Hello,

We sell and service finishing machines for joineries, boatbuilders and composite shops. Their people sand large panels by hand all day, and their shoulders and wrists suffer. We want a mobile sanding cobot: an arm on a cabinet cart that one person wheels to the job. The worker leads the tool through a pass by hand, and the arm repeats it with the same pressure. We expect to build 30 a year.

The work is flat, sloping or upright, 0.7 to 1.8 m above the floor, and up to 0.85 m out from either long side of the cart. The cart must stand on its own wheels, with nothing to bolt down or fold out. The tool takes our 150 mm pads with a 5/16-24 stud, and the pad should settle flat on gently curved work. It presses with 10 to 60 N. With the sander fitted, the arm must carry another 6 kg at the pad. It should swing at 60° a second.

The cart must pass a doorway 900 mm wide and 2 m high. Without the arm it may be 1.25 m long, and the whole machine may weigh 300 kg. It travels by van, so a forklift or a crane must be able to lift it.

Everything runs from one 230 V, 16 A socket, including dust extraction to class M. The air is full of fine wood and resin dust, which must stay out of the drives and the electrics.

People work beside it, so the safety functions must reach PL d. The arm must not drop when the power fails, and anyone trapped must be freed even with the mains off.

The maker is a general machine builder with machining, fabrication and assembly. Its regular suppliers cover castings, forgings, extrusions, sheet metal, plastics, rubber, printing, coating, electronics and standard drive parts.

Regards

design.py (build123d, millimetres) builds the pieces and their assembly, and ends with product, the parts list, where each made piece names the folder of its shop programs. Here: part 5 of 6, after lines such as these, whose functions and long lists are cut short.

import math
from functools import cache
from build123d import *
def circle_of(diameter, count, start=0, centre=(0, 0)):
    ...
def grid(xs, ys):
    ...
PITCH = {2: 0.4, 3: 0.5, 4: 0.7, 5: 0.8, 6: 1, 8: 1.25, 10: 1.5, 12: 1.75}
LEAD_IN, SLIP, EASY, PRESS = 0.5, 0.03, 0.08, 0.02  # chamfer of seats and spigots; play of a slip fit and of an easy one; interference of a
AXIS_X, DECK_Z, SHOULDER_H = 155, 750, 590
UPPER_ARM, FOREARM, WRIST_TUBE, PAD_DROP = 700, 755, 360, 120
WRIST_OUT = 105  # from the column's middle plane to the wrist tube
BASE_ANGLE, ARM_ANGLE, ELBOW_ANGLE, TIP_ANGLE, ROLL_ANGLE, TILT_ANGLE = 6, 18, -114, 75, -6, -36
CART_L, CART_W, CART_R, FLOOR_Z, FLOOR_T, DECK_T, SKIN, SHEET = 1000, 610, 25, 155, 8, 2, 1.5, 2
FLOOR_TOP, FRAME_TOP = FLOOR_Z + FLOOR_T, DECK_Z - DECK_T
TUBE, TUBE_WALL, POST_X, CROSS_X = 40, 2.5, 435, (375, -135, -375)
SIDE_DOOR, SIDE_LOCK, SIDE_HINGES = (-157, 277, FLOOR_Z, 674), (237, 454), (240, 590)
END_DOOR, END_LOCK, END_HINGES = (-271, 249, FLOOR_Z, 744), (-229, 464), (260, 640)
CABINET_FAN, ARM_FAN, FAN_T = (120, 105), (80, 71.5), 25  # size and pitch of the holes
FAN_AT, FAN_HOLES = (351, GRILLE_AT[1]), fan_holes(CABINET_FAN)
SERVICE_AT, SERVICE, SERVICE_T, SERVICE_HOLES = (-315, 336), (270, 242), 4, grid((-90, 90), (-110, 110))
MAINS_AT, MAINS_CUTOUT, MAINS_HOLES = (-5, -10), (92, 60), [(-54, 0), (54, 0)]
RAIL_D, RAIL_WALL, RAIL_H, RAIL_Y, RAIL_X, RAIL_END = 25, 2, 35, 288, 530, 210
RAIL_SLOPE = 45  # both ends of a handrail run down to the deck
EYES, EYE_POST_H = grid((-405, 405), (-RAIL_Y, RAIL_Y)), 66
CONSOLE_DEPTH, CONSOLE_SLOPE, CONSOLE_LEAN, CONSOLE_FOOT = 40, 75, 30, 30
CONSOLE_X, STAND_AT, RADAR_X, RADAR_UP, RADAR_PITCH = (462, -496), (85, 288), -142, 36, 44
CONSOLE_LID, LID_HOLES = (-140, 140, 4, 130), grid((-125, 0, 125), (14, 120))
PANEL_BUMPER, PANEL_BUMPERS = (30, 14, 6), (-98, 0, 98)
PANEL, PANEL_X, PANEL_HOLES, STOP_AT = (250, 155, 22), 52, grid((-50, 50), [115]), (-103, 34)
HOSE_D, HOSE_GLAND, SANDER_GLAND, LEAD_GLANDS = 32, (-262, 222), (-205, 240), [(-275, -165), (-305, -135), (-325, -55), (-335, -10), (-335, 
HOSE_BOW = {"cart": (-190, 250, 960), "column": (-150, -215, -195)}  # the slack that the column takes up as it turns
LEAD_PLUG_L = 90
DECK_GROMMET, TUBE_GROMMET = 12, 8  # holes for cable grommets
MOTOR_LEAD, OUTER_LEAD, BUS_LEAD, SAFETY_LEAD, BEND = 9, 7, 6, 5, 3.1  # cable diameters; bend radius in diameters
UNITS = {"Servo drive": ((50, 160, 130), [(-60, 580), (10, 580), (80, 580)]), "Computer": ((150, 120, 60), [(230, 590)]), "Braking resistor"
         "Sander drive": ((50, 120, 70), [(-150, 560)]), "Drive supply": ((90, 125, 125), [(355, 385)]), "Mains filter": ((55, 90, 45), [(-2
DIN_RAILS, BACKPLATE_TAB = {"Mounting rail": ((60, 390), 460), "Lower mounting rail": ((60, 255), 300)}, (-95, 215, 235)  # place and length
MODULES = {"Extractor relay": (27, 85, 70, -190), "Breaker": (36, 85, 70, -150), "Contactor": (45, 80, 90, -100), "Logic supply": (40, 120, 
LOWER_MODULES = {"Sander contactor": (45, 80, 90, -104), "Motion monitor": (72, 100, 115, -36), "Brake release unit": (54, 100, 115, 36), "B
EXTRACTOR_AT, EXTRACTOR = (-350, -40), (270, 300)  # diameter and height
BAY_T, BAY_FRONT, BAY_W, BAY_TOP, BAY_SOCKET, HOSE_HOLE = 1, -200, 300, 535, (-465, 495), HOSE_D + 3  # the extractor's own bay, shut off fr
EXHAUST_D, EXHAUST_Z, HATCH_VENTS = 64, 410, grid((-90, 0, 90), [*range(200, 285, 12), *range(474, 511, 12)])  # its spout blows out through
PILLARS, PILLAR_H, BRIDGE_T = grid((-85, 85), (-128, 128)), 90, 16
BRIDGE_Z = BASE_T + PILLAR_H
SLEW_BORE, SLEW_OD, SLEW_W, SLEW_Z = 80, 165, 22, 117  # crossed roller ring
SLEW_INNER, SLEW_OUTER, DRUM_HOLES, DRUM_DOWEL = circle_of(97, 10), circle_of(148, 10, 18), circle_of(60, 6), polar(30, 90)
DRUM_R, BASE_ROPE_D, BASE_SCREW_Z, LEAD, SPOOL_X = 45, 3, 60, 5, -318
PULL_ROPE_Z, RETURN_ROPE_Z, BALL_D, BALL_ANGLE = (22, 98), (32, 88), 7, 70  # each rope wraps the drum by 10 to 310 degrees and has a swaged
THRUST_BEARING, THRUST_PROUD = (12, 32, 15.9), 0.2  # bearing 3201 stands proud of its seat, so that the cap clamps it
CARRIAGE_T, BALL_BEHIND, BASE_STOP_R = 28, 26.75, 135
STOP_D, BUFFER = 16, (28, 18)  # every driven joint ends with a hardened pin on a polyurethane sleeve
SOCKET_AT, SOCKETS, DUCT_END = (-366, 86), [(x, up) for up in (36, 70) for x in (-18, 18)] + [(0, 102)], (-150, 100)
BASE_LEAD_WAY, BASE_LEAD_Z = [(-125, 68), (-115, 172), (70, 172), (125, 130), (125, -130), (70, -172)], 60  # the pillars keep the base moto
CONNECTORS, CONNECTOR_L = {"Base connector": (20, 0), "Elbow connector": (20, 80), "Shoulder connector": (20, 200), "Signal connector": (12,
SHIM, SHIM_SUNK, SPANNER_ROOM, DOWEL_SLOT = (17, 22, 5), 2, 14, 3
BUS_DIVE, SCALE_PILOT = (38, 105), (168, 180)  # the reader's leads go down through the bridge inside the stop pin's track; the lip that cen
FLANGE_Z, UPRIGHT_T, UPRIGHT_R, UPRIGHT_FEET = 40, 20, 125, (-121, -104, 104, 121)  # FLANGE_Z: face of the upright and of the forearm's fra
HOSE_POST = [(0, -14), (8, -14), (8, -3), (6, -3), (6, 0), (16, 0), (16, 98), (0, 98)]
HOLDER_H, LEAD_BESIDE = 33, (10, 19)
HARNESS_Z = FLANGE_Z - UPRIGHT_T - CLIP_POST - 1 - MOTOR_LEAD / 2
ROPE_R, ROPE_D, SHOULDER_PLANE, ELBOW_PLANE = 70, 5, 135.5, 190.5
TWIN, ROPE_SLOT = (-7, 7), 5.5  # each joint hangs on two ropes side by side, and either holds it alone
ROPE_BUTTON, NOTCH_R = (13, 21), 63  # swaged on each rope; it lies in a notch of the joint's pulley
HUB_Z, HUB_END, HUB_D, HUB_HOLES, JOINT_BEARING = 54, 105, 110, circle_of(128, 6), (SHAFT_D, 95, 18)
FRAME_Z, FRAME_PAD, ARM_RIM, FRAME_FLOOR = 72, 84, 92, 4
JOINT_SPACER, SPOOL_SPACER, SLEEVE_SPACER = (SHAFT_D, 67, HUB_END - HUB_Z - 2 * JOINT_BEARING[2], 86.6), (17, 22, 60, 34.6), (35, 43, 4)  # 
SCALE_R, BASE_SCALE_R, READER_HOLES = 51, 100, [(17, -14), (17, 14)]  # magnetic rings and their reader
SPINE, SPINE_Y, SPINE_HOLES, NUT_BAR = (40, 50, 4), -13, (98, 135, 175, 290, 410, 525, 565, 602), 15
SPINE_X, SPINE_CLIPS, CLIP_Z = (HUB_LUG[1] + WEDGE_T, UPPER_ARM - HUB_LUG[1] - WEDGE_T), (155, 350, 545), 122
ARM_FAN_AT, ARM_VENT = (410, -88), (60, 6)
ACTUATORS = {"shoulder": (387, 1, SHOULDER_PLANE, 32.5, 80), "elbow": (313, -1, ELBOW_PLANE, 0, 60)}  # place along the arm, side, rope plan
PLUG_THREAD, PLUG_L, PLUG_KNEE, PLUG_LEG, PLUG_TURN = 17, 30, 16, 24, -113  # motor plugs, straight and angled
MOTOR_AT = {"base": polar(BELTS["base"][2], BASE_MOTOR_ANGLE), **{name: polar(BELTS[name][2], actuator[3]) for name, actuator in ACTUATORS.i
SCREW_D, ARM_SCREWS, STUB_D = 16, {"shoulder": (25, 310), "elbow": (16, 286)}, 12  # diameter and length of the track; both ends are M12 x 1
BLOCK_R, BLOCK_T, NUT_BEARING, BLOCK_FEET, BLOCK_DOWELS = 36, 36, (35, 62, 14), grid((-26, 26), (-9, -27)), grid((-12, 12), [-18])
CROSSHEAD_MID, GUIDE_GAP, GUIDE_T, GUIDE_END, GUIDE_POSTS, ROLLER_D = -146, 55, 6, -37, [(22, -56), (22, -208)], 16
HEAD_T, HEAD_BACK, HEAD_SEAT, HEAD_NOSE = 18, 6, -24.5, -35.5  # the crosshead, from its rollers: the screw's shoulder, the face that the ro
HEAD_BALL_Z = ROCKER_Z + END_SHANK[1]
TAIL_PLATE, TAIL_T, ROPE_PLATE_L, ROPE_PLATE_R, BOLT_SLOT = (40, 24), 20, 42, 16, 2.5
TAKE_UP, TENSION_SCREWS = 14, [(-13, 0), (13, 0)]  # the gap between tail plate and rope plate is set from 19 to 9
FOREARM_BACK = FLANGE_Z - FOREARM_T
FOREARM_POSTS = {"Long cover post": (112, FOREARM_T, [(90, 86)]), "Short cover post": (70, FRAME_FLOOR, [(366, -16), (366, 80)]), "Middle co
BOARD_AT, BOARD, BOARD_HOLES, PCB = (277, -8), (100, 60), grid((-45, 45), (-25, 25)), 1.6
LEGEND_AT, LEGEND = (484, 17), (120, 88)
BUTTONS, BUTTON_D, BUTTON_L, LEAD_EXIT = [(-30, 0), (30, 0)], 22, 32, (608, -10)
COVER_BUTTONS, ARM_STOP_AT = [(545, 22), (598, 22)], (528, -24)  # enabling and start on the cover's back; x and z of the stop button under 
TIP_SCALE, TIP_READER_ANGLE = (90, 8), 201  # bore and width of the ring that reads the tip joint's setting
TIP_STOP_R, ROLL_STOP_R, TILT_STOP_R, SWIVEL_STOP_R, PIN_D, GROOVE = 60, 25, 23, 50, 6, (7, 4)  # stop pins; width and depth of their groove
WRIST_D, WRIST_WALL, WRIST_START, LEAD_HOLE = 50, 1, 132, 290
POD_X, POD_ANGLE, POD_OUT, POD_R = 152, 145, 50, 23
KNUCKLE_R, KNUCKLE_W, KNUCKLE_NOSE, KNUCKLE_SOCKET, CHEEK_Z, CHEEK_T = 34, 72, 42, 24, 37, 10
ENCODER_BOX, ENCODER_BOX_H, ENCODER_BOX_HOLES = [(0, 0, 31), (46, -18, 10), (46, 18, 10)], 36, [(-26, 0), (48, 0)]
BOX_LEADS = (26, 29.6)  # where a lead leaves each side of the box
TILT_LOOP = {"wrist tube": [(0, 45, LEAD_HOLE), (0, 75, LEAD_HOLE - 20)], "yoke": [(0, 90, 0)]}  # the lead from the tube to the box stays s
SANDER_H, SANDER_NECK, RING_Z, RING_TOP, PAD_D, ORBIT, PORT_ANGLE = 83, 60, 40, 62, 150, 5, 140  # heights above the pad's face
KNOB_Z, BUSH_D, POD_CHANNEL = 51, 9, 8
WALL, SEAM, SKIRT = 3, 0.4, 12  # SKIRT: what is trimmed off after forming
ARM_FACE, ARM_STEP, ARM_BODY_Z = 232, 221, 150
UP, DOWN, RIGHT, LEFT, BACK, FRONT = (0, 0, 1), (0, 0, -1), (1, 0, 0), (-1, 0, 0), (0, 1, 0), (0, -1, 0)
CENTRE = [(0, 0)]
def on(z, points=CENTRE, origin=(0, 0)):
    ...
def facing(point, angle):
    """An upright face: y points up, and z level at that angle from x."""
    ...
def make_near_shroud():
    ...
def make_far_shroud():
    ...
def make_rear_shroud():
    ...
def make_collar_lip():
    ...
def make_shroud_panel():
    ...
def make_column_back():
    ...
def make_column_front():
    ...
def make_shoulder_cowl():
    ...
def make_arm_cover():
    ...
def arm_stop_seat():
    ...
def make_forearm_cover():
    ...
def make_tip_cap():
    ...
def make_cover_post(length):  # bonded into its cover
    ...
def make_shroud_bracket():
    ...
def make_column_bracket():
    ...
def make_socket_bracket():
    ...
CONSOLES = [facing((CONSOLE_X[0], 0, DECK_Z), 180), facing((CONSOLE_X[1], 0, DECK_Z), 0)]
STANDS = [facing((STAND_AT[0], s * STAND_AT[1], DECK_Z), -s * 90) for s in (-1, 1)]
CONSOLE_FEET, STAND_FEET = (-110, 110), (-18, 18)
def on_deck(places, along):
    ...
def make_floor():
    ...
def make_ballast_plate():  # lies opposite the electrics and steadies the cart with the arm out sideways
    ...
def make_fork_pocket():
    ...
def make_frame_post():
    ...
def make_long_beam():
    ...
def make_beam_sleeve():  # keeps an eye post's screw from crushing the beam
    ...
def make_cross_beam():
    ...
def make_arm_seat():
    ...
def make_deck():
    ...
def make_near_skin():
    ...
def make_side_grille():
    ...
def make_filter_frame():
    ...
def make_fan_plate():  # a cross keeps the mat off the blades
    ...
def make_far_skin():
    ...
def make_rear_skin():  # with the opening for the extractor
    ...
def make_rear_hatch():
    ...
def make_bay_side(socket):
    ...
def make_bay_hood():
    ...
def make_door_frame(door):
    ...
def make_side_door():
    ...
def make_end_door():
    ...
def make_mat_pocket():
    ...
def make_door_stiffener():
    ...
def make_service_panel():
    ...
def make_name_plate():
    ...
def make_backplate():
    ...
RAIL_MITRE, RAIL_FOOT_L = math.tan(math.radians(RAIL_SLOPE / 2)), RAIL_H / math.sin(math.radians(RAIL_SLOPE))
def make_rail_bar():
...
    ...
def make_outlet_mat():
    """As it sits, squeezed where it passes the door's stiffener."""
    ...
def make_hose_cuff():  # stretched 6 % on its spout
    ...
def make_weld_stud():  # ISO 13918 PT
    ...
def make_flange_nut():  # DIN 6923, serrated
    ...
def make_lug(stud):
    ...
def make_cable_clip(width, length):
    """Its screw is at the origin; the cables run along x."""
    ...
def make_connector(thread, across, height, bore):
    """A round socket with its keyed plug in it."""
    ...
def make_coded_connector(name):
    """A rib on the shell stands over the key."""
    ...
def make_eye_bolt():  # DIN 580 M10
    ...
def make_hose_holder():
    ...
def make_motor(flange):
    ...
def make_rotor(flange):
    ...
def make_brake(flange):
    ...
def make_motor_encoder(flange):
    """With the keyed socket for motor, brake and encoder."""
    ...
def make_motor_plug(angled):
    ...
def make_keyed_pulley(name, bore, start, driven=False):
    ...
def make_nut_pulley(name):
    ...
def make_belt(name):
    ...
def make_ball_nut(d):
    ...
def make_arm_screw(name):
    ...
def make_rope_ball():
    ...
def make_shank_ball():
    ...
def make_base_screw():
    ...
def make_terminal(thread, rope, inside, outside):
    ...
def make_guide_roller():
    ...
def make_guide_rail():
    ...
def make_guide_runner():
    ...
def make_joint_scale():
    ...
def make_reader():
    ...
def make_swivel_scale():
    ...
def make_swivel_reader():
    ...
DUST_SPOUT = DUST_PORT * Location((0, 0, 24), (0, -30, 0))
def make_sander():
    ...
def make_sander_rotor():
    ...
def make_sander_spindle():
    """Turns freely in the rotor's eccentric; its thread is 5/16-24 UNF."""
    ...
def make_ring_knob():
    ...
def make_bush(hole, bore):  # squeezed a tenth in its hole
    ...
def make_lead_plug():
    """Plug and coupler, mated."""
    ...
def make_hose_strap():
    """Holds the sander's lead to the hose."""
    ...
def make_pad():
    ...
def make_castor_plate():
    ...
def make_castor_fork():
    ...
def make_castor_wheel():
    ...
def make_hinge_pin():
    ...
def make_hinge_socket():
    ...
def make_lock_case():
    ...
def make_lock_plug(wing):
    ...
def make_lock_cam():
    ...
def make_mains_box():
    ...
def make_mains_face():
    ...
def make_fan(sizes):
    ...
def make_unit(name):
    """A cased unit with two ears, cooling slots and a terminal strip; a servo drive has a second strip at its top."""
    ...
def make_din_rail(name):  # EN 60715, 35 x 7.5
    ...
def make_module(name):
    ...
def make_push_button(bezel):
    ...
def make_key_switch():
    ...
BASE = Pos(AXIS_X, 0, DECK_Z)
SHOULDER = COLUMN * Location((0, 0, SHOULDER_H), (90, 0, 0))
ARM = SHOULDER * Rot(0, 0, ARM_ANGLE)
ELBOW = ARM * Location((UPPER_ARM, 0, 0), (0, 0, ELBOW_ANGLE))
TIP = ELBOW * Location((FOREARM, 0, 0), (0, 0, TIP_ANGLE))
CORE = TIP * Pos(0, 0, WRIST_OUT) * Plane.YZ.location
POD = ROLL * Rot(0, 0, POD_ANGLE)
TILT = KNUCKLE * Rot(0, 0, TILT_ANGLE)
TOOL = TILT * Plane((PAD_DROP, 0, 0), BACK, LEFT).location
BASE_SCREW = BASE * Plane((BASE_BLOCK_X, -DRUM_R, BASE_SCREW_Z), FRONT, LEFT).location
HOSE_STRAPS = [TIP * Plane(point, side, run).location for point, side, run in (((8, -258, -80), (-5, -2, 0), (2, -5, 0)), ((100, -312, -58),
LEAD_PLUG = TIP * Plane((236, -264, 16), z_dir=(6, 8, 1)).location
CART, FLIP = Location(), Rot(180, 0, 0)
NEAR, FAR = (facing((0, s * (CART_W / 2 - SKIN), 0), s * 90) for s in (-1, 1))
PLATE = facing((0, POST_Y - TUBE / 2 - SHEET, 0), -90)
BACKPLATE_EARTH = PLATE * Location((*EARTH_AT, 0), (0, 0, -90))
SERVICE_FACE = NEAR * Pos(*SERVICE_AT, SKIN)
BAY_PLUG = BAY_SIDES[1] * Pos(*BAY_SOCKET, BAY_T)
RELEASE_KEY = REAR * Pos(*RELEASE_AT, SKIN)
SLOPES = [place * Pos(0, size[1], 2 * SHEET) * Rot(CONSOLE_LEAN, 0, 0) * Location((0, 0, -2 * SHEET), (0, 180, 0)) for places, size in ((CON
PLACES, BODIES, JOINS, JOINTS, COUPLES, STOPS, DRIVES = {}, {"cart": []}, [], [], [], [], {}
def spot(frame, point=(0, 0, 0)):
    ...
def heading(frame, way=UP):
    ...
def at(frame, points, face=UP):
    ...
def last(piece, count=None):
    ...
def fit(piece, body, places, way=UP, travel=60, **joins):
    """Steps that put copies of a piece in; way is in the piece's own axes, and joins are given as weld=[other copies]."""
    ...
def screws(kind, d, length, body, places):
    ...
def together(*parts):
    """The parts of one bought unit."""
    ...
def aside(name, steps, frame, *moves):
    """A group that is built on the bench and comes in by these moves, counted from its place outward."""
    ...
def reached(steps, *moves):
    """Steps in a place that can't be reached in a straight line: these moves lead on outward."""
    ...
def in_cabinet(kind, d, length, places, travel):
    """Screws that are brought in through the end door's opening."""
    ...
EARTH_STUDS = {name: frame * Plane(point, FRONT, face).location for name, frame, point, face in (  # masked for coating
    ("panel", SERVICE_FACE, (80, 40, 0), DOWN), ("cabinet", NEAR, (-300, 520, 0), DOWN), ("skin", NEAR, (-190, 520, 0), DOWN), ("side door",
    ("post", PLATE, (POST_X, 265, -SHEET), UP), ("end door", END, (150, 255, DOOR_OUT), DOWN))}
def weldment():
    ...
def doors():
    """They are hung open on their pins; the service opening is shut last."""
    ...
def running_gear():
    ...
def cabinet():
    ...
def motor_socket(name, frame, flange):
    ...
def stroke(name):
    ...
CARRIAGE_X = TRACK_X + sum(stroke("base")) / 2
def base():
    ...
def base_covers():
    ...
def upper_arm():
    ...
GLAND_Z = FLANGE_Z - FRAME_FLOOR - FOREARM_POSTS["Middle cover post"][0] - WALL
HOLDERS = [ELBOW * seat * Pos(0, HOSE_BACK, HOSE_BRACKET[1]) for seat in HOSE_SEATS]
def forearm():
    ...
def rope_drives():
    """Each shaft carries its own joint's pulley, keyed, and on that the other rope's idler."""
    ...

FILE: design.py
def deck_fittings():
    steps = []
    for gland, nut, points in (("Motor lead gland", "Panel nut M20", LEAD_GLANDS[:3]), ("Lead gland", "Panel nut M20", [*LEAD_GLANDS[3:], SANDER_GLAND]), ("Hose gland", "Panel nut M50", [HOSE_GLAND])):
        steps += fit(gland, "cart", at(CART, on(DECK_Z, points)))
        for place in at(CART, on(FRAME_TOP, points), DOWN):
            steps += reached(fit(nut, "cart", place), (0, -place.position.Y, 0), (CART_L, 0, 0))
    for k, (place, slope) in enumerate(zip(CONSOLES + STANDS, SLOPES)):
        case, back, feet, radar = ("Console", "Console back", CONSOLE_FEET, slope * Pos(RADAR_X, RADAR_UP)) if k < 2 else ("Radar stand", "Stand back", STAND_FEET, slope * Pos(0, RADAR_UP))
        outlets = [(-x, SHEET, CONSOLE_FOOT) for x in (CONSOLE_FORM if k < 2 else STAND_FORM)[-1]]
        nuts = at(place, [(x, SHEET, CONSOLE_FOOT) for x in feet], BACK) + at(radar, on(-SHEET, grid((-RADAR_PITCH / 2, RADAR_PITCH / 2), [0])), DOWN)
        unit = fit(case, "cart", place) + fit("Hard clinch nut", "cart", nuts, travel=10, press=last(case))
        behind = place * Pos(0, 0, CONSOLE_DEPTH)
        plate = fit(back, "cart", behind, weld=last(case))  # TIG
        if k < 2:
            plate = aside(f"console back {k + 1}", plate + fit("Hard clinch nut", "cart", at(behind, on(0, LID_HOLES), DOWN), press=last(back)), behind, (0, 0, 30))
            plate += fit("Console lid", "cart", behind * Pos(0, 0, SHEET)) + screws("Button", 4, 6, "cart", at(behind, on(SHEET + 1, LID_HOLES)))
        unit += plate
        unit += fit("Deck grommet", "cart", at(place, outlets, BACK), DOWN, 10, snap=last(case))
        if k == 0:
            panel = slope * Pos(PANEL_X, 0, SHEET)
            unit += fit("Panel cradle", "cart", slope * Location((PANEL_X, 0, 0), (0, 0, 180)), weld=last(case))
            unit += together(fit("Touch panel", "cart", panel), fit("Panel screen", "cart", panel, glue="Touch panel-1"), fit("Panel keys", "cart", panel * Pos(STOP_AT[0], 106, PANEL[2]), glue="Touch panel-1"))  # bonded by its maker
            unit += screws("Button", 4, 8, "cart", at(panel, on(-SHEET, PANEL_HOLES), DOWN)) + fit("Stop button", "cart", panel * Pos(*STOP_AT, PANEL[2]))
            unit += fit("Panel bumper", "cart", at(panel, [(x, 0, PANEL[2] - 6) for x in PANEL_BUMPERS], FRONT), glue="Panel cradle-1")
            unit += fit("Panel bumper", "cart", at(panel, [(0, PANEL[1] + 4, PANEL[2] / 2)], BACK), glue="Touch panel-1")
        unit += together(fit("Radar case", "cart", radar), fit("Radar dome", "cart", radar)) + screws("Cap", 4, 30, "cart", at(radar, on(24, grid((-RADAR_PITCH / 2, RADAR_PITCH / 2), [0]))))
        steps += aside(f"console {k + 1}", unit, CART, (0, 0, 60)) + in_cabinet("Button", 4, 8, at(CART, on(FRAME_TOP, on_deck([place], feet)), DOWN), 70)
    z = DECK_Z + RAIL_H
    for name, turn in (("front rail", CART), ("rear rail", Rot(0, 0, 180))):
        rail = fit("Rail bar", "cart", turn * Plane((RAIL_X, -RAIL_Y, z), LEFT, BACK).location)
        for piece, y in (("Left rail", RAIL_Y), ("Right rail", -RAIL_Y)):
            rail += fit(piece, "cart", turn * facing((RAIL_END, y, z), 0), DOWN, weld=last("Rail bar"))  # TIG, brushed
            rail += fit("Eye post", "cart", turn * Pos(EYES[-1][0], y, DECK_Z), LEFT, 280, weld=last(piece))
            rail += fit("Rail foot", "cart", turn * Location((RAIL_END, y, z), (0, 90 - RAIL_SLOPE, 0)) * Pos(0, 0, -RAIL_FOOT_L), DOWN, weld=last(piece))
        steps += aside(name, rail, CART, (0, 0, 20))
    return steps + in_cabinet("Cap", 10, 60, at(CART, on(FRAME_TOP - TUBE, EYES), DOWN), 70) + fit("Eye bolt", "cart", at(CART, on(DECK_Z + EYE_POST_H, EYES)))


def hose_fittings():
    straps = fit("Hose strap", "tip", HOSE_STRAPS)
    return [{"put": step["put"], "in_place": "tied"} for step in straps] + fit("Lead plug", "sander", LEAD_PLUG, DOWN)


def lay_out():
    return weldment() + running_gear() + base() + base_covers() + deck_fittings() + cabinet() + doors() + upper_arm() + forearm() + rope_drives() + hose_fittings()


# ---- Ropes, hose and wiring
def via(body, frame, *points):
    return [(body, (frame * Pos(*p)).position) for p in points]


def cable(d, way, finish="black rubber", hanging=False):
    """Straight runs with a bend at each corner; or, hanging, one curve through the points between two straight ends."""
    runs = [(b - a).normalized() for (_, a), (_, b) in zip(way, way[1:])]
    through = [(*way[0], runs[0])]
    for k, ((body, point), before, after) in enumerate(zip(way[1:], runs, runs[1:])):
        cut = BEND * d * math.tan(math.radians(before.get_angle(after) / 2))
        if hanging or cut < 0.5:
            through.append((body, point, before if k == 0 else after if k == len(way) - 3 else (before + after).normalized()))
        else:
            through += [(body, point - before * cut, before), (body, point + after * cut, after)]
    return drawn(d, finish, through + [(*way[-1], runs[-1])])


def drawn(d, finish, through):
    return {"d": d, "finish": finish, "through": [[body, [round(v, 2) for v in point], [round(v, 4) for v in run]] for body, point, run in through]}


def ropes():
    """Compacted steel ropes, pre-stretched and swaged in pairs that match within 1 mm. 3 mm breaks at 9 kN and is set to 1.3 kN; 5 mm breaks at 27 kN,
    and each of a pair is set to 0.6 kN at the shoulder and 1.1 kN at the elbow: with the arm upright, the long run then sounds at 50 and 68 Hz."""
    def rope(d, frame, r, stations):
        places = [(body, frame * Location((x, 0, 0), (0, 0, angle)) * Pos(0, -r)) for body, x, angle in stations]
        return drawn(d, "bright steel", [(body, place.position, place.x_axis.direction) for body, place in places])

    def half_turn(link, wheel, x, start):
        return [(wheel if angle == 90 else link, x, start + angle) for angle in range(0, 181, 45)]

    pull = [("base nut", CARRIAGE_X - BALL_BEHIND - 2, 0), *(("cart", 0, angle) for angle in (0, 40, 80, 120)), ("column", 0, 90 + BASE_ANGLE + BALL_ANGLE + 2)]
    back = [("column", 0, 90 + BASE_ANGLE - BALL_ANGLE - 2), *(("cart", 0, angle) for angle in (60, 100, 140, 180)), *half_turn("cart", "spool", SPOOL_X, 180), ("base nut", CARRIAGE_X, 0)]
    laid = [rope(BASE_ROPE_D, BASE * Pos(0, 0, z), DRUM_R, stations) for heights, stations in ((PULL_ROPE_Z, pull), (RETURN_ROPE_Z, back)) for z in heights]
    for name, pulley, frame, idler in (("shoulder", "column", ARM * Location((UPPER_ARM, 0, 0), (180, 0, 0)), UPPER_ARM), ("elbow", "forearm", ARM * Rot(0, 180, 0), 0)):
        along, _, plane, _, _ = ACTUATORS[name]
        head, screw = -abs(along - idler) - CROSSHEAD_MID + sum(stroke(name)) / 2, name + " screw"
        loop = half_turn("upper arm", "upper arm", 0, 0) + half_turn("upper arm", pulley, -UPPER_ARM, 180)  # from the crosshead round the idler and the joint's pulley to the rope plate
        ends = HEAD_BALL_Z + ROPE_D, HEAD_BACK + ARM_SCREWS[name][1] + TAIL_T + TAKE_UP - ROPE_D
        laid += [rope(ROPE_D, frame * Pos(0, 0, z - plane), ROPE_R, [(screw, head - ends[0], 0), *loop, (screw, head - ends[1], 0)]) for z in TWIN]
    return laid


def terminal(name, across=0, copy=0, other=False):
    """Where a wire meets a unit's lower strip or a module's upper row; with other, the opposite one."""
    side = -1 if other else 1
    if name in UNITS:
        (_, height, depth), places = UNITS[name]
        return places[copy][0] + across, places[copy][1] + (12 - height / 2) * side, depth
    _, height, depth, along = (MODULES | LOWER_MODULES)[name]
    (x, y), _ = DIN_RAILS["Mounting rail" if name in MODULES else "Lower mounting rail"]
    return x + along + across, y + (height / 2 - 9) * side, depth - 14


def off_plate(point, level):
    return via("cart", PLATE, point, (*point[:2], level))


EARTH_WIRE = "#9ab520 rubber"


def earth_wiring():
    """From the inlet to the cabinet and the service panel, and a slack strap across each door's hinges."""
    def lug(name, body="cart", out=50):
        return via(body, EARTH_STUDS[name], (9, 0, 2.6), (70, 0, 2.6), (70, 0, out))

    def inlet(*offset):
        return via("cart", SERVICE_FACE * Pos(MAINS_AT) * Pos(offset), (0, 0, -85), (0, 0, SERVICE_T - 55))

    ways = [lug("cabinet", out=85 - SKIN) + inlet(20, 18), lug("panel", out=85) + inlet(20, -18), lug("skin") + lug("side door", "side door")[::-1], lug("post") + lug("end door", "end door")[::-1]]
    return [cable(4, way, EARTH_WIRE) for way in ways]

def cabinet_wiring():
    def low(name, across):
        return terminal(name, across, other=True)

    def drive_top(across, copy):
        return terminal("Servo drive", across, copy, other=True)

    links = [  # diameter, both ends, distance from the backplate
        (8, terminal("Mains filter", 12), terminal("Breaker", -9), 90), (6, low("Breaker", -9), low("Logic supply", -11), 160),
        (8, low("Breaker", 9), low("Contactor", 13), 150), (8, terminal("Contactor", 13), terminal("Terminal row", -26), 135),
        (8, terminal("Contactor", -14), terminal("Extractor relay", 5), 110), (6, low("Terminal row", 28), terminal("Drive supply", -30), 150),
        *((7, terminal("Terminal row", 9 * k - 8), terminal("Servo drive", -13, k), level) for k, level in enumerate((200, 210, 210))),
        (4, terminal("Servo drive", 1, 2), terminal("Braking resistor"), 190),
        (5, terminal("Logic supply", 7), low("Fuse row", -18), 170), (5, terminal("Fuse row", 18), terminal("Computer", 60), 80),
        (5, terminal("Fuse row", -18), low("Safety controller", 36), 120), (4, terminal("Fuse row", -9), terminal("Servo drive", 18.5, 2), 150),
        *((4, terminal("Servo drive", 18.5, k), terminal("Servo drive", -18.5, k + 1), 144) for k in range(2)),
        *((4, terminal("Servo drive", -5, k), terminal("Computer", -60 + 8 * k), level) for k, level in enumerate((180, 190, 200))),
        (4, terminal("Sander drive"), terminal("Computer", -20), 230), (4, terminal("Extractor relay", -4), terminal("Computer", -12), 240),
        (4, low("Safety controller", 18), terminal("Computer", 20), 120), (4, low("Safety controller", -36), low("Contactor", -5), 120),
        *((3, terminal("Safety controller", 31.5 + 4.5 * k), terminal("Servo drive", 5.5, k), level) for k, level in enumerate((160, 160, 150))),
        *((5, drive_top(16, k), drive_top(-16, k + 1), 150) for k in range(2)),  # the DC link
        (3, terminal("Braking resistor", 10), low("Safety controller", 27), 130),  # the resistor's thermal switch
        (7, terminal("Drive supply", 30), low("Sander contactor", 13), 150), (7, terminal("Sander contactor", -13), terminal("Sander drive", 12), 150),
        (4, terminal("Sander contactor", 13), low("Safety controller", -27), 120),
        *((4, terminal("Motion monitor", 9 * k - 9), drive_top(-6, k), level) for k, level in enumerate((170, 170, 150))),  # each motor's encoder and current
        (4, terminal("Motion monitor", -18), low("Safety controller", -18), 120), (4, terminal("Motion monitor", 27), terminal("Computer", 0), 120),
        (4, terminal("Buffer battery"), terminal("Fuse row"), 160), (4, low("Buffer battery", -9), low("Brake release unit", 18), 120),
        *((4, terminal("Brake release unit", -9 * k), drive_top(6, k), level) for k, level in enumerate((190, 270, 280))),
        (3, terminal("Brake release unit", 9), low("Safety controller", 9), 120)]  # to the terminals of the enabling button's spare contact
    wires = [cable(d, off_plate(a, level) + off_plate(b, level)[::-1], "grey rubber") for d, a, b, level in links]
    inlet, past = spot(SERVICE_FACE, (*MAINS_AT, SERVICE_T - 55)), BAY_FRONT + 20
    wires += [cable(9, off_plate(terminal("Mains filter", -12), 120) + via("cart", CART, (past, 120, inlet[2]), (past, -222, inlet[2]), (inlet[0], -222, inlet[2]), inlet), "grey rubber"),
              cable(4, off_plate(terminal("Mains filter"), 70) + via("cart", BACKPLATE_EARTH, (45, 0, 70), (45, 0, 2.6), (9, 0, 2.6)), EARTH_WIRE),
              cable(8, off_plate(low("Extractor relay", -4), 104) + via("cart", BAY_PLUG, (0, 0, -48), (0, 0, -9)), "grey rubber"),
              cable(8, via("cart", BAY_PLUG, (0, 0, CONNECTOR_L), (0, 0, 80)) + via("cart", Pos(*EXTRACTOR_AT, FLOOR_TOP), (-102, 70, 283))),
              cable(5, off_plate(low("Brake release unit", -18), 136) + via("cart", PLATE, (-400, FLOOR_TOP + 50, 136)) + via("cart", RELEASE_KEY, (0, 0, -100), (0, 0, -BUTTON_L)), "grey rubber"),
              cable(4, off_plate(terminal("Fuse row", 9), 400) + via("cart", NEAR, (FAN_AT[0], FAN_AT[1] - 120, -26), (FAN_AT[0], FAN_AT[1] - 60, -26)))]

    def to_deck(start, level, k, x, shift=(0, 0), face=0):
        hole = spot((CONSOLES + STANDS)[k], (-x - shift[0], 0, CONSOLE_FOOT + shift[1]))
        under = FRAME_TOP - TUBE - 20
        way = via("cart", PLATE, (start[0], under, level)) + via("cart", CART, (hole[0], hole[1] * 0.7, under), (*hole[:2], under), (*hole[:2], DECK_Z + 16))[k != 3:]
        return cable(4, off_plate(start, level) + way + via("cart", SLOPES[k] * Pos(shift), (x, RADAR_UP, -16), (x, RADAR_UP, face)))

    wires += [to_deck(terminal("Safety controller", 9 * k - 36), 264 + 8 * k, k, RADAR_X if k < 2 else 0) for k in range(4)]
    panel = (terminal("Safety controller", 4), 296), (terminal("Safety controller", 13), 304), (terminal("Computer", 40), 330)  # stop button, keys, touch panel
    return wires + [to_deck(start, level, 0, PANEL_X, shift, SHEET) for (start, level), shift in zip(panel, circle_of(4.8, 3, -30))]


def arm_wiring():
    sockets = [spot(SOCKET_BRACKET, (x, 0, up)) for x, up in SOCKETS]
    starts = [terminal("Servo drive", 12, k) for k in range(3)] + [terminal("Motion monitor", -27), terminal("Safety controller", 22)]
    wires = []
    for k, (start, gland, (x, y, z), d) in enumerate(zip(starts, LEAD_GLANDS, sockets, [MOTOR_LEAD] * 3 + [OUTER_LEAD] * 2)):  # from the cabinet to the plugs at the arm's base
        level = 370 - 14 * k
        way = off_plate(start, level) + (via("cart", PLATE, (BAY_FRONT + 40, BAY_TOP + 45, level)) if k == 3 else [])
        way += via("cart", CART, (*gland, 590 + 26 * k), (*gland, DECK_Z + z), (gland[0] - 20, y, DECK_Z + z)) + via("cart", BASE, (x - CONNECTOR_L, y, z))
        wires.append(cable(d, way))
    base, elbow, shoulder, bus, safety = (via("cart", BASE, (x + 9, y, z), (x + run, y, z)) for (x, y, z), run in zip(sockets, (110, 110, 110, 110, 30)))
    duct, over = BASE * Rot(0, 0, math.degrees(math.atan2(*DUCT_END[::-1]))), ARM_FACE - WALL - MOTOR_LEAD / 2 - 0.5

    def along_arm(*points):
        return via("upper arm", ARM, *points)

    def up_the_column(s):
        return via("cart", duct, (110, s, 6), (0, s, 6), (0, s, 40)) + via("column", duct, (0, s, 200)) + via("column", SHOULDER, (-s, -250, HARNESS_Z), (-s, 0, HARNESS_Z), (-s, 0, FLANGE_Z)) + along_arm((0, -s, 190), (0, -s, over))

    def into_motor(name, body, frame, flange, *way):
        return via(body, motor_socket(name, frame, flange), *way)

    def arm_motor(name, *way):
        return into_motor(name, "upper arm", ARM * actuator_place(name), ACTUATORS[name][4], *way)

    def through_elbow(y):
        return along_arm((UPPER_ARM, y, over), (UPPER_ARM, y, 190)) + via("forearm", ELBOW, (-y, 0, FLANGE_Z), (-y, 0, -y))

    (dive, port), shelf, board = BUS_DIVE, BRIDGE_Z + BRIDGE_T + 5, ELBOW * Pos(*BOARD_AT, 20)
    lane, (motor_z, bus_z, safety_z), reader_z = SPINE_Y + SPINE[0] / 2 + 1 + MOTOR_LEAD / 2, (CLIP_Z - drop for drop in (11.5, 19.2, 25)), HUB_END + 7  # in the clips on the spine
    wires += [cable(MOTOR_LEAD, way, "orange rubber") for way in (
        base + via("cart", BASE, *on(BASE_LEAD_Z, BASE_LEAD_WAY), (-100, -172, 80)) + into_motor("base", "cart", BASE_SCREW, 60, (0, 0, -PLUG_L - 18), (0, 0, -PLUG_L)),
        elbow + via("cart", duct, (205, 0, 50)) + up_the_column(0) + along_arm((72, 18, over)) + arm_motor("elbow", (0, 0, -PLUG_L - 13), (0, 0, -PLUG_L)),
        shoulder + via("cart", duct, (205, 10, 70)) + up_the_column(10) + along_arm((96, -10, over), (96, -8, 178), (96, lane, 149), (96, lane, motor_z), (590, lane, motor_z), (590, lane, 146))
        + arm_motor("shoulder", (PLUG_LEG, 0, -PLUG_KNEE)))]
    wires += [cable(BUS_LEAD, way, "green rubber") for way in (  # from reader to reader, on to the forearm board, and to the tip's reader
        bus + via("cart", BASE, (-dive, port, 85), (-dive, port, shelf), (-18, port, shelf)),
        via("cart", BASE, (18, port, shelf), (dive, port, shelf), (dive, port, 36), (dive, 160, 36), (-165, 160, 36)) + via("cart", duct, (190, -8, 36)) + up_the_column(-8)
        + along_arm((92, 38, over), (108, 36, reader_z), (72, 68, reader_z), (18, 68, reader_z)),
        along_arm((18, 58, reader_z), (66, 58, reader_z), (116, lane, bus_z), (620, lane, bus_z), (620, lane, 154), (620, -40, 154), (626, -58, reader_z), (UPPER_ARM - 18, -58, reader_z)),
        along_arm((UPPER_ARM - 18, -65, reader_z), (602, -65, reader_z), (608, -32, 170), (612, -24, over)) + through_elbow(-4)
        + via("forearm", ELBOW, (150, 0, 4), (190, 0, FOREARM_BACK - 4)) + via("forearm", board, (-42, 8, 1)),
        via("forearm", board, (34, -19, 1), (70, -19, 1)) + via("forearm", ELBOW, (660, -32, FOREARM_BACK - 4)) + via("forearm", ELBOW * TIP_READER, (23, -5, 4)))]
    stop, (enabling, start) = ELBOW * Pos(0, 0, FOREARM_BACK) * arm_stop_seat(), (via("forearm", ELBOW * Pos(*p, GLAND_Z + BUTTON_L - 5), (0, -BUTTON_D / 2, 0), (0, -45, 0)) for p in COVER_BUTTONS)
    wires += [cable(d, way, "yellow rubber") for d, way in (  # from the safety controller to the forearm's stop, enabling and start buttons
        (SAFETY_LEAD, safety + via("cart", BASE, (-270, 135, 70)) + via("cart", duct, (215, -14.5, 56)) + up_the_column(-14.5) + along_arm((80, 44, over), (84, 24, 150), (84, 24, safety_z), (112, 20, safety_z), (135, lane, safety_z), (560, lane, safety_z),
         (590, 19, safety_z), (612, 19, safety_z), (612, 19, over)) + through_elbow(4) + via("forearm", ELBOW, (330, 2, -8), (480, 2, -8)) + via("forearm", stop, (0, 0, -48), (0, 0, -16))),
        (3, via("forearm", stop, (0, 6, -16), (0, 6, -24)) + enabling[::-1]), (3, enabling + start[::-1]))]
    wires.append(cable(3, along_arm((UPPER_ARM - 18, -71, reader_z), (640, -71, reader_z), (600, ARM_FAN_AT[1], 96), (ARM_FAN_AT[0] + ARM_FAN[0] / 2, ARM_FAN_AT[1], 96))))
    for y, button in zip((13, 18), BUTTONS):
        wires.append(cable(3, via("forearm", board, (42, y, 0), (70, y + 6, -8)) + via("forearm", ELBOW * Pos(LEGEND_AT), (-70, y - 15, 11 - y), (*button, 11 - y), (*button, FLANGE_Z + 1 - BUTTON_L))))
    box = TILT * FLIP * Pos(BOX_LEADS[0], 0, CHEEK_Z + CHEEK_T + ENCODER_BOX_H / 2)
    gland, plug = via("forearm", ELBOW, (*LEAD_EXIT, -20), (*LEAD_EXIT, GLAND_Z - 20)), via("wrist tube", POD * Pos(POD_OUT, 0, POD_X + 66), (0, 0, 6), (0, 0, 0))
    inside = cable(5, via("forearm", board, (42, -9, 0), (70, 7, -8)) + via("forearm", ELBOW, (430, -4, 4), (535, -4, 4), (560, 10, 0), (590, 10, 0), (*LEAD_EXIT, 0)) + gland[:1])
    outside = cable(5, gland + via("forearm", TIP, (-20, 108, -118), (56, 29, -85)) + via("tip", TIP, (121, 17, -10), (200, 57, 90), (230, 38, 142)) + via("wrist tube", TIP, (252, -10, 152)) + plug, hanging=True)
    return wires + [{**inside, "through": inside["through"] + outside["through"][1:]},
                    cable(3, via("forearm", board, (42, 3, 0), (70, 14, -8)) + via("forearm", ELBOW, (430, 2, 10), (535, 2, 10), (560, 18, 10), (FOREARM, 0, 0)) + via("tip", TIP, (4, 0, WRIST_OUT)) + via("tip", CORE, (0, 0, 62))),
                    cable(4, via("wrist tube", POD, (POD_OUT, 0, POD_X + 23), (POD_OUT, 0, POD_X + POD_T / 2), (0, 0, POD_X + POD_T / 2), (0, 0, LEAD_HOLE), *TILT_LOOP["wrist tube"]) + via("yoke", box, *TILT_LOOP["yoke"], (0, 0, 0), (-20, 0, -8))),
                    cable(4, via("yoke", box, (-20, -6, -8), (0, -6, 0), (0, -62, 0)) + via("yoke", TOOL, (50, 32, RING_TOP + 5), (50, 13, RING_TOP + 5)))]


def dust_hose():
    """The hose, and the sander's lead that is tied along it."""
    middle, top = FLANGE_Z - UPRIGHT_T / 2, UPRIGHT_R - 1 + HOSE_POST[-1][1] + HOLDER_H
    way = via("cart", CART, (*HOSE_GLAND, FRAME_TOP - 12), (*HOSE_GLAND, DECK_Z + 60), HOSE_BOW["cart"])
    way += via("column", SHOULDER, HOSE_BOW["column"], (-330, 22, -5), (-210, 165, 25), (0, top, middle), (230, 274, 10))
    way += via("upper arm", ARM, (490, 195, -5), (645, 189, -10), (790, 134, -10)) + via("forearm", ELBOW, (-40, 166, -10))
    way += [stop for holder in HOLDERS for stop in via("forearm", holder, (0, 0, HOLDER_H))] + via("forearm", ELBOW, (575, 141, -30), (700, 74, -65))
    upper, lower = (via("tip", strap, (0, 0, 0)) for strap in HOSE_STRAPS)
    way += via("tip", TIP, (-8, -120, -85)) + upper + lower + via("tip", TIP, (240, -240, -15))
    hose = cable(HOSE_D, way + via("sander", TOOL * DUST_SPOUT, (0, 0, 60), (0, 0, 40)), hanging=True)
    for index, holder, run in ((6, SHOULDER, RIGHT), (12, HOLDERS[0], RIGHT), (13, HOLDERS[1], RIGHT), (17, HOSE_STRAPS[0], UP), (18, HOSE_STRAPS[1], UP)):
        hose["through"][index][2] = heading(holder, run)
    side = SHOULDER.z_axis.direction
    beside = [(body, Plane(point, x_dir=Vector(run).cross(side), z_dir=run).from_local_coords(LEAD_BESIDE), run) for body, point, run in hose["through"][2:-6]]
    beside += [("tip", spot(TIP, (-40, -130, -85)), heading(TIP, FRONT)), *(("tip", spot(strap, ((HOSE_D + OUTER_LEAD) / 2, 0, 0)), heading(strap)) for strap in HOSE_STRAPS)]
    coupler, plug = (("sander", spot(LEAD_PLUG, (0, 0, z)), heading(LEAD_PLUG)) for z in (0, LEAD_PLUG_L))
    lead = cable(OUTER_LEAD, off_plate(terminal("Sander drive", -12), 110) + via("cart", CART, (SANDER_GLAND[0], 151, 580), (*SANDER_GLAND, 670), (*SANDER_GLAND, DECK_Z + 40)))
    lead["through"] += drawn(OUTER_LEAD, None, beside + [coupler])["through"]
    tail = drawn(OUTER_LEAD, lead["finish"], [plug, ("sander", spot(TOOL, (-65, 0, 26)), heading(TOOL, (1, 0, -0.4)))])
    outlet = (*EXTRACTOR_AT, FLOOR_TOP + EXTRACTOR[1] + 30)
    below = cable(HOSE_D, via("cart", CART, outlet, (*EXTRACTOR_AT, 636), (*HOSE_GLAND, 636)) + way[:1])
    return [{**hose, "through": below["through"][:-1] + hose["through"]}, lead, tail]


def cables():
    return dust_hose() + ropes() + arm_wiring() + cabinet_wiring() + earth_wiring()


# ---- The list of pieces
RED, SLATE, PALE, BLACK = "#c4241f", "#575c66", "#c9c9cd", "#1c1c1f"
ALUMINIUM, S235, DC01, STAINLESS, TEMPERED = "aluminium 6061-T6", "mild steel S235", "steel DC01", "stainless steel 304", "alloy steel 42CrMo4"


def made(folder, material, finish, *threads):
    return {"folder": folder, "material": material, "finish": finish, **({"threads": sum(threads, [])} if threads else {})}


def bought(name, material, finish, grams, *threads, **more):
    return {"bought": name, "material": material, "finish": finish, "grams": grams, **({"threads": sum(threads, [])} if threads else {}), **more}


def thread(male, d, points, way, length, pitch=None):
    return [{"male": male, "d": d, "pitch": pitch or PITCH[d], "from": list(p), "to": list(Vector(p) + Vector(way) * length)} for p in points]


def male(d, z0, z1, pitch=None):
    return thread(True, d, on(z0), UP, z1 - z0, pitch)


def female(d, z0, z1, pitch=None, points=CENTRE):
    return thread(False, d, on(z0, points), UP, z1 - z0, pitch)


SERVO = {60: "servo motor 230 V 400 W, 2.6 A, 1.27 N m, flange 60, 3000 rpm, with 24 V spring brake 1.5 N m and encoder", 80: "servo motor 230 V 1000 W, 5 A, 3.18 N m, flange 80, 3000 rpm, with 24 V spring brake 4 N m and encoder"}
SHOULDER_SCREW, ELBOW_SCREW = "ball screw and long nut 25 x 5, eight turns, both ends M12 x 1, 30 kN", "ball screw and nut 16 x 5, both ends M12 x 1, 13.5 kN"
BASE_BALL_SCREW, BRUSH = "ball screw and nut 16 x 5 with wipers, ends machined, 13.5 kN", "self-adhesive pile seal 6 wide and 10 high with a centre fin, cut to length"
CASTOR, LOCK = "transport castor with total lock, wheel 125 x 37 with polyurethane tread, holes 80 x 60, 200 kg", "quarter-turn cabinet lock 19 mm with detent"
SANDER, TRACK = "random orbital sander head 150 mm, orbit 5, brushless motor 48 V 350 W", "profile rail and carriage miniature 15, 290 long, 4.61 kN"
MAINS, RADAR, TOUCH = "mains inlet with main switch and fuse, 230 V 16 A", "safety radar sensor 24 V 2 W", "touch panel 24 V 12 W with three hard-wired keys: mode selector, reset and start"

if __name__ == "__main__":
    order = lay_out()

    def copies(piece, shape):
        return [place * shape for place in PLACES[piece]]

    assembly = Compound(children=[
        *copies("Floor", make_floor()),  # Floor
        *copies("Fork pocket", make_fork_pocket()),  # Fork pocket
        *copies("Frame post", make_frame_post()),  # Frame post
        *copies("Long beam", make_long_beam()),  # Long beam
        *copies("Cross beam", make_cross_beam()),  # Cross beam
        *copies("Arm seat", make_arm_seat()),  # Arm seat
        *copies("Ballast plate", make_ballast_plate()),  # Ballast plate
        *copies("Door stiffener", make_door_stiffener()),  # Door stiffener
        *copies("Deck", make_deck()),  # Deck
        *copies("Service panel", make_service_panel()),  # Service panel
        *copies("Beam sleeve", make_beam_sleeve()),  # Beam sleeve
        *copies("Near skin", make_near_skin()),  # Near skin
        *copies("Side grille", make_side_grille()),  # Side grille
        *copies("Filter frame", make_filter_frame()),  # Filter frame
        *copies("Fan plate", make_fan_plate()),  # Fan plate
        *copies("Far skin", make_far_skin()),  # Far skin
        *copies("Rear skin", make_rear_skin()),  # Rear skin
        *copies("Rear hatch", make_rear_hatch()),  # Rear hatch
        *copies("Bay hood", make_bay_hood()),  # Bay hood
        *copies("Near bay side", make_bay_side(False)),  # Near bay side
        *copies("Far bay side", make_bay_side(True)),  # Far bay side
        *copies("Side door", make_side_door()),  # Side door
        *copies("End door", make_end_door()),  # End door
        *copies("Mat pocket", make_mat_pocket()),  # Mat pocket
        *copies("Side door frame", make_door_frame(SIDE_DOOR)),  # Side door frame
        *copies("End door frame", make_door_frame(END_DOOR)),  # End door frame
        *copies("Elbow guard", make_elbow_guard()),  # Elbow guard
        *copies("Name plate", make_name_plate()),  # Name plate
        *copies("Backplate", make_backplate()),  # Backplate
        *copies("Rail bar", make_rail_bar()),  # Rail bar
        *copies("Left rail", make_left_rail()),  # Left rail
        *copies("Right rail", make_right_rail()),  # Right rail
        *copies("Rail foot", make_rail_foot()),  # Rail foot
        *copies("Eye post", make_eye_post()),  # Eye post
        *copies("Console", make_console()),  # Console
        *copies("Console back", make_console_back()),  # Console back
        *copies("Console lid", make_console_lid()),  # Console lid
        *copies("Radar stand", make_radar_stand()),  # Radar stand
        *copies("Stand back", make_stand_back()),  # Stand back
        *copies("Panel cradle", make_panel_cradle()),  # Panel cradle
        *copies("Swivel spacer", make_swivel_spacer()),  # Swivel spacer
        *copies("Stop ring", make_stop_ring()),  # Stop ring
        *copies("Near shroud", make_near_shroud()),  # Near shroud
        *copies("Far shroud", make_far_shroud()),  # Far shroud
        *copies("Rear shroud", make_rear_shroud()),  # Rear shroud
        *copies("Collar lip", make_collar_lip()),  # Collar lip
        *copies("Shoulder cowl", make_shoulder_cowl()),  # Shoulder cowl
        *copies("Shroud panel", make_shroud_panel()),  # Shroud panel
        *copies("Column back", make_column_back()),  # Column back
        *copies("Column front", make_column_front()),  # Column front
        *copies("Arm cover", make_arm_cover()),  # Arm cover
        *copies("Forearm cover", make_forearm_cover()),  # Forearm cover
        *copies("Encoder board", make_encoder_board()),  # Encoder board
        *copies("Forearm board", make_forearm_board()),  # Forearm board
        *copies("Shim ring", make_ring(*SHIM)),  # Shim ring
        *copies("Joint spacer", make_spacer(*JOINT_SPACER)),  # Joint spacer
        *copies("Spool spacer", make_spacer(*SPOOL_SPACER)),  # Spool spacer
        *copies("Sleeve spacer", make_spacer(*SLEEVE_SPACER)),  # Sleeve spacer
        *copies("Tip cap", make_tip_cap()),  # Tip cap
        *copies("Legend plate", make_legend_plate()),  # Legend plate
        *copies("Shroud bracket", make_shroud_bracket()),  # Shroud bracket
        *copies("Column bracket", make_column_bracket()),  # Column bracket
        *copies("Socket bracket", make_socket_bracket()),  # Socket bracket
        *copies("Bearing cap", make_bearing_cap()),  # Bearing cap
        *copies("Base motor plate", make_base_motor_plate()),  # Base motor plate
        *copies("Shoulder motor plate", make_shoulder_motor_plate()),  # Shoulder motor plate
        *copies("Elbow motor plate", make_elbow_motor_plate()),  # Elbow motor plate
        *copies("Base plate", make_base_plate()),  # Base plate
        *copies("Upright", make_upright()),  # Upright
        *copies("Arm frame", make_arm_frame()),  # Arm frame
        *copies("Forearm frame", make_forearm_frame()),  # Forearm frame
        *copies("Pillar", make_pillar()),  # Pillar
        *copies("Bearing bridge", make_bearing_bridge()),  # Bearing bridge
        *copies("Drive roof", make_drive_roof()),  # Drive roof
        *copies("Base drum", make_base_drum()),  # Base drum
        *copies("Ball keeper", make_ball_keeper()),  # Ball keeper
        *copies("Return spool", make_return_spool()),  # Return spool
        *copies("Thrust block", make_thrust_block()),  # Thrust block
        *copies("End block", make_end_block()),  # End block
        *copies("Nut carriage", make_nut_carriage()),  # Nut carriage
        *copies("Turntable", make_turntable()),  # Turntable
        *copies("Column rib", make_column_rib()),  # Column rib
        *copies("Joint hub", make_joint_hub()),  # Joint hub
        *copies("Rope pulley", make_rope_pulley()),  # Rope pulley
        *copies("Button keeper", make_button_keeper()),  # Button keeper
        *copies("Idler", make_idler()),  # Idler
        *copies("Elbow ring", make_elbow_ring()),  # Elbow ring
        *copies("Shoulder nut block", make_shoulder_nut_block()),  # Shoulder nut block
        *copies("Elbow nut block", make_elbow_nut_block()),  # Elbow nut block
        *copies("Tip flange", make_tip_flange()),  # Tip flange
        *copies("Tip clamp", make_tip_clamp()),  # Tip clamp
        *copies("Tip core", make_tip_core()),  # Tip core
        *copies("Roll hub", make_roll_hub()),  # Roll hub
        *copies("Roll spindle", make_roll_spindle()),  # Roll spindle
        *copies("Knuckle", make_knuckle()),  # Knuckle
        *copies("Tool ring", make_tool_ring()),  # Tool ring
        *copies("Arm spine", make_arm_spine()),  # Arm spine
        *copies("Spine wedge", make_spine_wedge()),  # Spine wedge
        *copies("Nut bar", make_nut_bar()),  # Nut bar
        *copies("Forearm spine", make_forearm_spine()),  # Forearm spine
        *copies("Roller guide", make_roller_guide()),  # Roller guide
        *copies("Cheek", make_cheek()),  # Cheek
        *copies("Spool axle", make_spool_axle()),  # Spool axle
        *copies("Post collar", make_post_collar()),  # Post collar
        *copies("Hose post", make_hose_post()),  # Hose post
        *copies("Joint shaft", make_joint_shaft()),  # Joint shaft
        *copies("Nut sleeve", make_nut_sleeve("elbow")),  # Nut sleeve
        *copies("Large nut sleeve", make_nut_sleeve("shoulder")),  # Large nut sleeve
        *copies("Crosshead", make_crosshead()),  # Crosshead
        *copies("Rope rocker", make_rope_rocker()),  # Rope rocker
        *copies("Rocker cover", make_rocker_cover()),  # Rocker cover
        *copies("Tail plate", make_tail_plate()),  # Tail plate
        *copies("Rope plate", make_rope_plate()),  # Rope plate
        *copies("Tilt axle", make_tilt_axle()),  # Tilt axle
        *copies("Drag ring", make_drag_ring()),  # Drag ring
        *copies("Wrist tube", make_wrist_tube()),  # Wrist tube
        *copies("Hose bracket", make_hose_bracket()),  # Hose bracket
        *copies("Lead pod", make_lead_pod()),  # Lead pod
        *copies("Encoder box", make_encoder_box()),  # Encoder box
        *copies("Cheek cap", make_cheek_cap()),  # Cheek cap
        *copies("Tilt shoe", make_shoe("Tilt shoe")),  # Tilt shoe
        *copies("Roll shoe", make_shoe("Roll shoe")),  # Roll shoe
        *copies("Long cover post", make_cover_post(FOREARM_POSTS["Long cover post"][0])),  # Long cover post
        *copies("Short cover post", make_cover_post(FOREARM_POSTS["Short cover post"][0])),  # Short cover post
        *copies("Middle cover post", make_cover_post(FOREARM_POSTS["Middle cover post"][0])),  # Middle cover post
        *copies("Step cover post", make_cover_post(ARM_STEP - WALL - ARM_RIM)),  # Step cover post
        *copies("Face cover post", make_cover_post(ARM_FACE - WALL - ARM_RIM)),  # Face cover post
        *copies("Small motor", make_motor(60)),  # Small motor
        *copies("Small rotor", make_rotor(60)),  # Small rotor
        *copies("Small brake", make_brake(60)),  # Small brake
        *copies("Small motor encoder", make_motor_encoder(60)),  # Small motor encoder
        *copies("Small motor pulley", make_keyed_pulley("base", 14, 5)),  # Small motor pulley
        *copies("Elbow motor pulley", make_keyed_pulley("elbow", 14, 5)),  # Elbow motor pulley
        *copies("Large motor", make_motor(80)),  # Large motor
        *copies("Large rotor", make_rotor(80)),  # Large rotor
        *copies("Large brake", make_brake(80)),  # Large brake
        *copies("Large motor encoder", make_motor_encoder(80)),  # Large motor encoder
        *copies("Large motor pulley", make_keyed_pulley("shoulder", 19, 5)),  # Large motor pulley
        *copies("Screw pulley", make_keyed_pulley("base", 10, 6.5, driven=True)),  # Screw pulley
        *copies("Nut pulley", make_nut_pulley("elbow")),  # Nut pulley
        *copies("Large nut pulley", make_nut_pulley("shoulder")),  # Large nut pulley
        *copies("Base belt", make_belt("base")),  # Base belt
        *copies("Arm belt", make_belt("elbow")),  # Arm belt
        *copies("Shoulder belt", make_belt("shoulder")),  # Shoulder belt
        *copies("Shoulder ball screw", make_arm_screw("shoulder")),  # Shoulder ball screw
        *copies("Large ball nut", make_ball_nut(25)),  # Large ball nut
        *copies("Elbow ball screw", make_arm_screw("elbow")),  # Elbow ball screw

        *copies("Ball nut", make_ball_nut(16)),  # Ball nut
        *copies("Base ball screw", make_base_screw()),  # Base ball screw
        *copies("Base ball nut", make_ball_nut(SCREW_D)),  # Base ball nut
        *copies("Base rope tensioner", make_terminal(6, BASE_ROPE_D, 10, 20)),  # Base rope tensioner
        *copies("Rope button", make_ring(ROPE_D + 1, *ROPE_BUTTON)),  # Rope button
        *copies("Shank ball", make_shank_ball()),  # Shank ball
        *copies("Rope ball", make_rope_ball()),  # Rope ball
        *copies("Guide roller", make_guide_roller()),  # Guide roller
        *copies("Guide rail", make_guide_rail()),  # Guide rail
        *copies("Guide runner", make_guide_runner()),  # Guide runner
        *copies("Base bearing inner ring", make_slew_ring(SLEW_BORE, 123.9, SLEW_INNER)),  # Base bearing inner ring
        *copies("Base bearing outer ring", make_slew_ring(124, SLEW_OD, SLEW_OUTER)),  # Base bearing outer ring
        *copies("Joint bearing outer ring", make_outer_ring(*JOINT_BEARING)),  # Joint bearing outer ring
        *copies("Joint bearing inner ring", make_inner_ring(*JOINT_BEARING)),  # Joint bearing inner ring
        *copies("Nut bearing outer ring", make_outer_ring(*NUT_BEARING)),  # Nut bearing outer ring
        *copies("Nut bearing inner ring", make_inner_ring(*NUT_BEARING)),  # Nut bearing inner ring
        *copies("Idler bearing outer ring", make_outer_ring(80, 100, 10)),  # Idler bearing outer ring
        *copies("Idler bearing inner ring", make_inner_ring(80, 100, 10)),  # Idler bearing inner ring
        *copies("Swivel bearing outer ring", make_outer_ring(SANDER_NECK, 78, 10)),  # Swivel bearing outer ring
        *copies("Swivel bearing inner ring", make_inner_ring(SANDER_NECK, 78, 10)),  # Swivel bearing inner ring
        *copies("Thrust bearing outer ring", make_outer_ring(*THRUST_BEARING)),  # Thrust bearing outer ring
        *copies("Thrust bearing inner ring", make_inner_ring(*THRUST_BEARING)),  # Thrust bearing inner ring
        *copies("End bearing outer ring", make_outer_ring(10, 26, 8)),  # End bearing outer ring
        *copies("End bearing inner ring", make_inner_ring(10, 26, 8)),  # End bearing inner ring
        *copies("Spool bearing outer ring", make_outer_ring(17, 40, 12)),  # Spool bearing outer ring
        *copies("Spool bearing inner ring", make_inner_ring(17, 40, 12)),  # Spool bearing inner ring
        *copies("Roll bearing outer ring", make_outer_ring(25, 37, 7)),  # Roll bearing outer ring
        *copies("Roll bearing inner ring", make_inner_ring(25, 37, 7)),  # Roll bearing inner ring
        *copies("Tilt bearing outer ring", make_outer_ring(15, 28, 7)),  # Tilt bearing outer ring
        *copies("Tilt bearing inner ring", make_inner_ring(15, 28, 7)),  # Tilt bearing inner ring
        *copies("Shaft nut M60", make_shaft_nut(60, 80, 11)),  # Shaft nut M60
        *copies("Shaft nut M35", make_shaft_nut(35, 52, 9)),  # Shaft nut M35
        *copies("Shaft nut M12", make_shaft_nut(12, 22, 4)),  # Shaft nut M12
        *copies("Circlip 80", make_circlip(76.5, 88, 2.5)),  # Circlip 80
        *copies("Circlip 60", make_circlip(57, 68, 2)),  # Circlip 60
        *copies("Circlip 25", make_circlip(23.9, 29.5, 1.2)),  # Circlip 25
        *copies("Key", make_key()),  # Key
        *copies("Buffer", make_ring(STOP_D + 0.1, *BUFFER)),  # Buffer
        *copies("Stop plug", make_dowel(*GROOVE, over=-SLIP)),  # Stop plug
        *copies("Disc springs", make_disc_springs("Roll shoe")),  # Disc springs
        *copies("Large disc springs", make_disc_springs("Tilt shoe")),  # Large disc springs
        *copies("Stop pin 35", make_dowel(STOP_D, 35)),  # Stop pin 35
        *copies("Stop pin 40", make_dowel(STOP_D, 40)),  # Stop pin 40
        *copies("Stop pin 45", make_dowel(STOP_D, 45)),  # Stop pin 45
        *copies("Joint encoder ring", make_joint_scale()),  # Joint encoder ring
        *copies("Base encoder ring", make_ring(SCALE_PILOT[1] + 2 * SLIP, 2 * BASE_SCALE_R, 12)),  # Base encoder ring
        *copies("Tip encoder ring", make_ring(TIP_SCALE[0], 2 * SCALE_R, TIP_SCALE[1])),  # Tip encoder ring
        *copies("Encoder reader", make_reader()),  # Encoder reader
        *copies("Swivel encoder ring", make_swivel_scale()),  # Swivel encoder ring
        *copies("Swivel reader", make_swivel_reader()),  # Swivel reader
        *copies("Encoder magnet", make_dowel(6, 2.5, over=0)),  # Encoder magnet
        *copies("Sander", make_sander()),  # Sander
        *copies("Sander rotor", make_sander_rotor()),  # Sander rotor
        *copies("Sander spindle", make_sander_spindle()),  # Sander spindle
        *copies("Sanding pad", make_pad()),  # Sanding pad
        *copies("Ring knob", make_ring_knob()),  # Ring knob
        *copies("Hose holder", make_hose_holder()),  # Hose holder
        *copies("Hose strap", make_hose_strap()),  # Hose strap
        *copies("Castor plate", make_castor_plate()),  # Castor plate
        *copies("Castor fork", make_castor_fork()),  # Castor fork
        *copies("Castor wheel", make_castor_wheel()),  # Castor wheel
        *copies("Hinge pin", make_hinge_pin()),  # Hinge pin
        *copies("Hinge socket", make_hinge_socket()),  # Hinge socket
        *copies("Lock case", make_lock_case()),  # Lock case
        *copies("Lock plug", make_lock_plug(False)),  # Lock plug
        *copies("Latch handle", make_lock_plug(True)),  # Latch handle
        *copies("Lock cam", make_lock_cam()),  # Lock cam
        *copies("Eye bolt", make_eye_bolt()),  # Eye bolt
        *copies("Panel nut M12", make_nut(12, 15, 2.8)),  # Panel nut M12
        *copies("Panel nut M16", make_nut(16, 19, 3)),  # Panel nut M16
        *copies("Panel nut M19", make_nut(19, 22, 2.5)),  # Panel nut M19
        *copies("Panel nut M20", make_nut(20, 24, 3)),  # Panel nut M20
        *copies("Panel nut M22", make_nut(22, 26, 3)),  # Panel nut M22
        *copies("Panel nut M50", make_nut(50, 60, 5)),  # Panel nut M50
        *copies("Motor lead gland", make_gland(20, MOTOR_LEAD, 22)),  # Motor lead gland
        *copies("Lead gland", make_gland(20, OUTER_LEAD, 22)),  # Lead gland
        *copies("Hose gland", make_gland(50, HOSE_D, 36)),  # Hose gland
        *copies("Wrist gland", make_gland(12, 5, 18)),  # Wrist gland
        *copies("Deck grommet", make_grommet(DECK_GROMMET, SHEET)),  # Deck grommet
        *copies("Hose grommet", make_grommet(HOSE_HOLE, BAY_T)),  # Hose grommet
        *copies("Exhaust grommet", make_grommet(EXHAUST_D + 3, SKIN)),  # Exhaust grommet
        *copies("Tube grommet", make_grommet(TUBE_GROMMET, 1.7)),  # Tube grommet
        *copies("Lead bush", make_bush(BUSH_D, 4)),  # Lead bush
        *copies("Pod plug", make_bush(POD_CHANNEL, 0)),  # Pod plug
        *copies("Base connector", make_coded_connector("Base connector")),  # Base connector
        *copies("Elbow connector", make_coded_connector("Elbow connector")),  # Elbow connector
        *copies("Shoulder connector", make_coded_connector("Shoulder connector")),  # Shoulder connector
        *copies("Signal connector", make_coded_connector("Signal connector")),  # Signal connector
        *copies("Safety connector", make_coded_connector("Safety connector")),  # Safety connector
        *copies("Extractor connector", make_connector(20, 24, CONNECTOR_L, 0)),  # Extractor connector
        *copies("Motor plug", make_motor_plug(False)),  # Motor plug
        *copies("Angled motor plug", make_motor_plug(True)),  # Angled motor plug
        *copies("Wrist connector", make_connector(12, 15, 34, 0)),  # Wrist connector
        *copies("Lead plug", make_lead_plug()),  # Lead plug
        *copies("Blue button", make_push_button(42)),  # Blue button
        *copies("Green button", make_push_button(42)),  # Green button
        *copies("Enabling button", make_push_button(28)),  # Enabling button
        *copies("Start button", make_push_button(28)),  # Start button
        *copies("Release switch", make_key_switch()),  # Release switch
        *copies("Mains box", make_mains_box()),  # Mains box
        *copies("Main switch", make_mains_face()),  # Main switch
        *copies("Fan", make_fan(CABINET_FAN)),  # Fan
        *copies("Inlet mat", make_inlet_mat()),  # Inlet mat
        *copies("Outlet mat", make_outlet_mat()),  # Outlet mat
        *copies("Arm fan", make_fan(ARM_FAN)),  # Arm fan
        *copies("Servo drive", make_unit("Servo drive")),  # Servo drive
        *copies("Sander drive", make_unit("Sander drive")),  # Sander drive
        *copies("Computer", make_unit("Computer")),  # Computer
        *copies("Braking resistor", make_unit("Braking resistor")),  # Braking resistor
        *copies("Drive supply", make_unit("Drive supply")),  # Drive supply
        *copies("Mains filter", make_unit("Mains filter")),  # Mains filter
        *copies("Extractor relay", make_module("Extractor relay")),  # Extractor relay
        *copies("Breaker", make_module("Breaker")),  # Breaker
        *copies("Contactor", make_module("Contactor")),  # Contactor
        *copies("Logic supply", make_module("Logic supply")),  # Logic supply
        *copies("Safety controller", make_module("Safety controller")),  # Safety controller
        *copies("Terminal row", make_module("Terminal row")),  # Terminal row
        *copies("Fuse row", make_module("Fuse row")),  # Fuse row
        *copies("Sander contactor", make_module("Sander contactor")),  # Sander contactor
        *copies("Motion monitor", make_module("Motion monitor")),  # Motion monitor
        *copies("Brake release unit", make_module("Brake release unit")),  # Brake release unit
        *copies("Buffer battery", make_module("Buffer battery")),  # Buffer battery
        *copies("Mounting rail", make_din_rail("Mounting rail")),  # Mounting rail
        *copies("Lower mounting rail", make_din_rail("Lower mounting rail")),  # Lower mounting rail
        *copies("Earth lug", make_lug(5)),  # Earth lug
        *copies("Backplate earth lug", make_lug(4)),  # Backplate earth lug
        *copies("Weld stud", make_weld_stud()),  # Weld stud
        *copies("Flange nut", make_flange_nut()),  # Flange nut
        *copies("Hard clinch nut", make_clinch_nut()),  # Hard clinch nut
        *copies("Hose cuff", make_hose_cuff()),  # Hose cuff
        *copies("Harness clip", make_cable_clip(MOTOR_LEAD, 21)),  # Harness clip
        *copies("Column clip", make_cable_clip(MOTOR_LEAD, 32)),  # Column clip
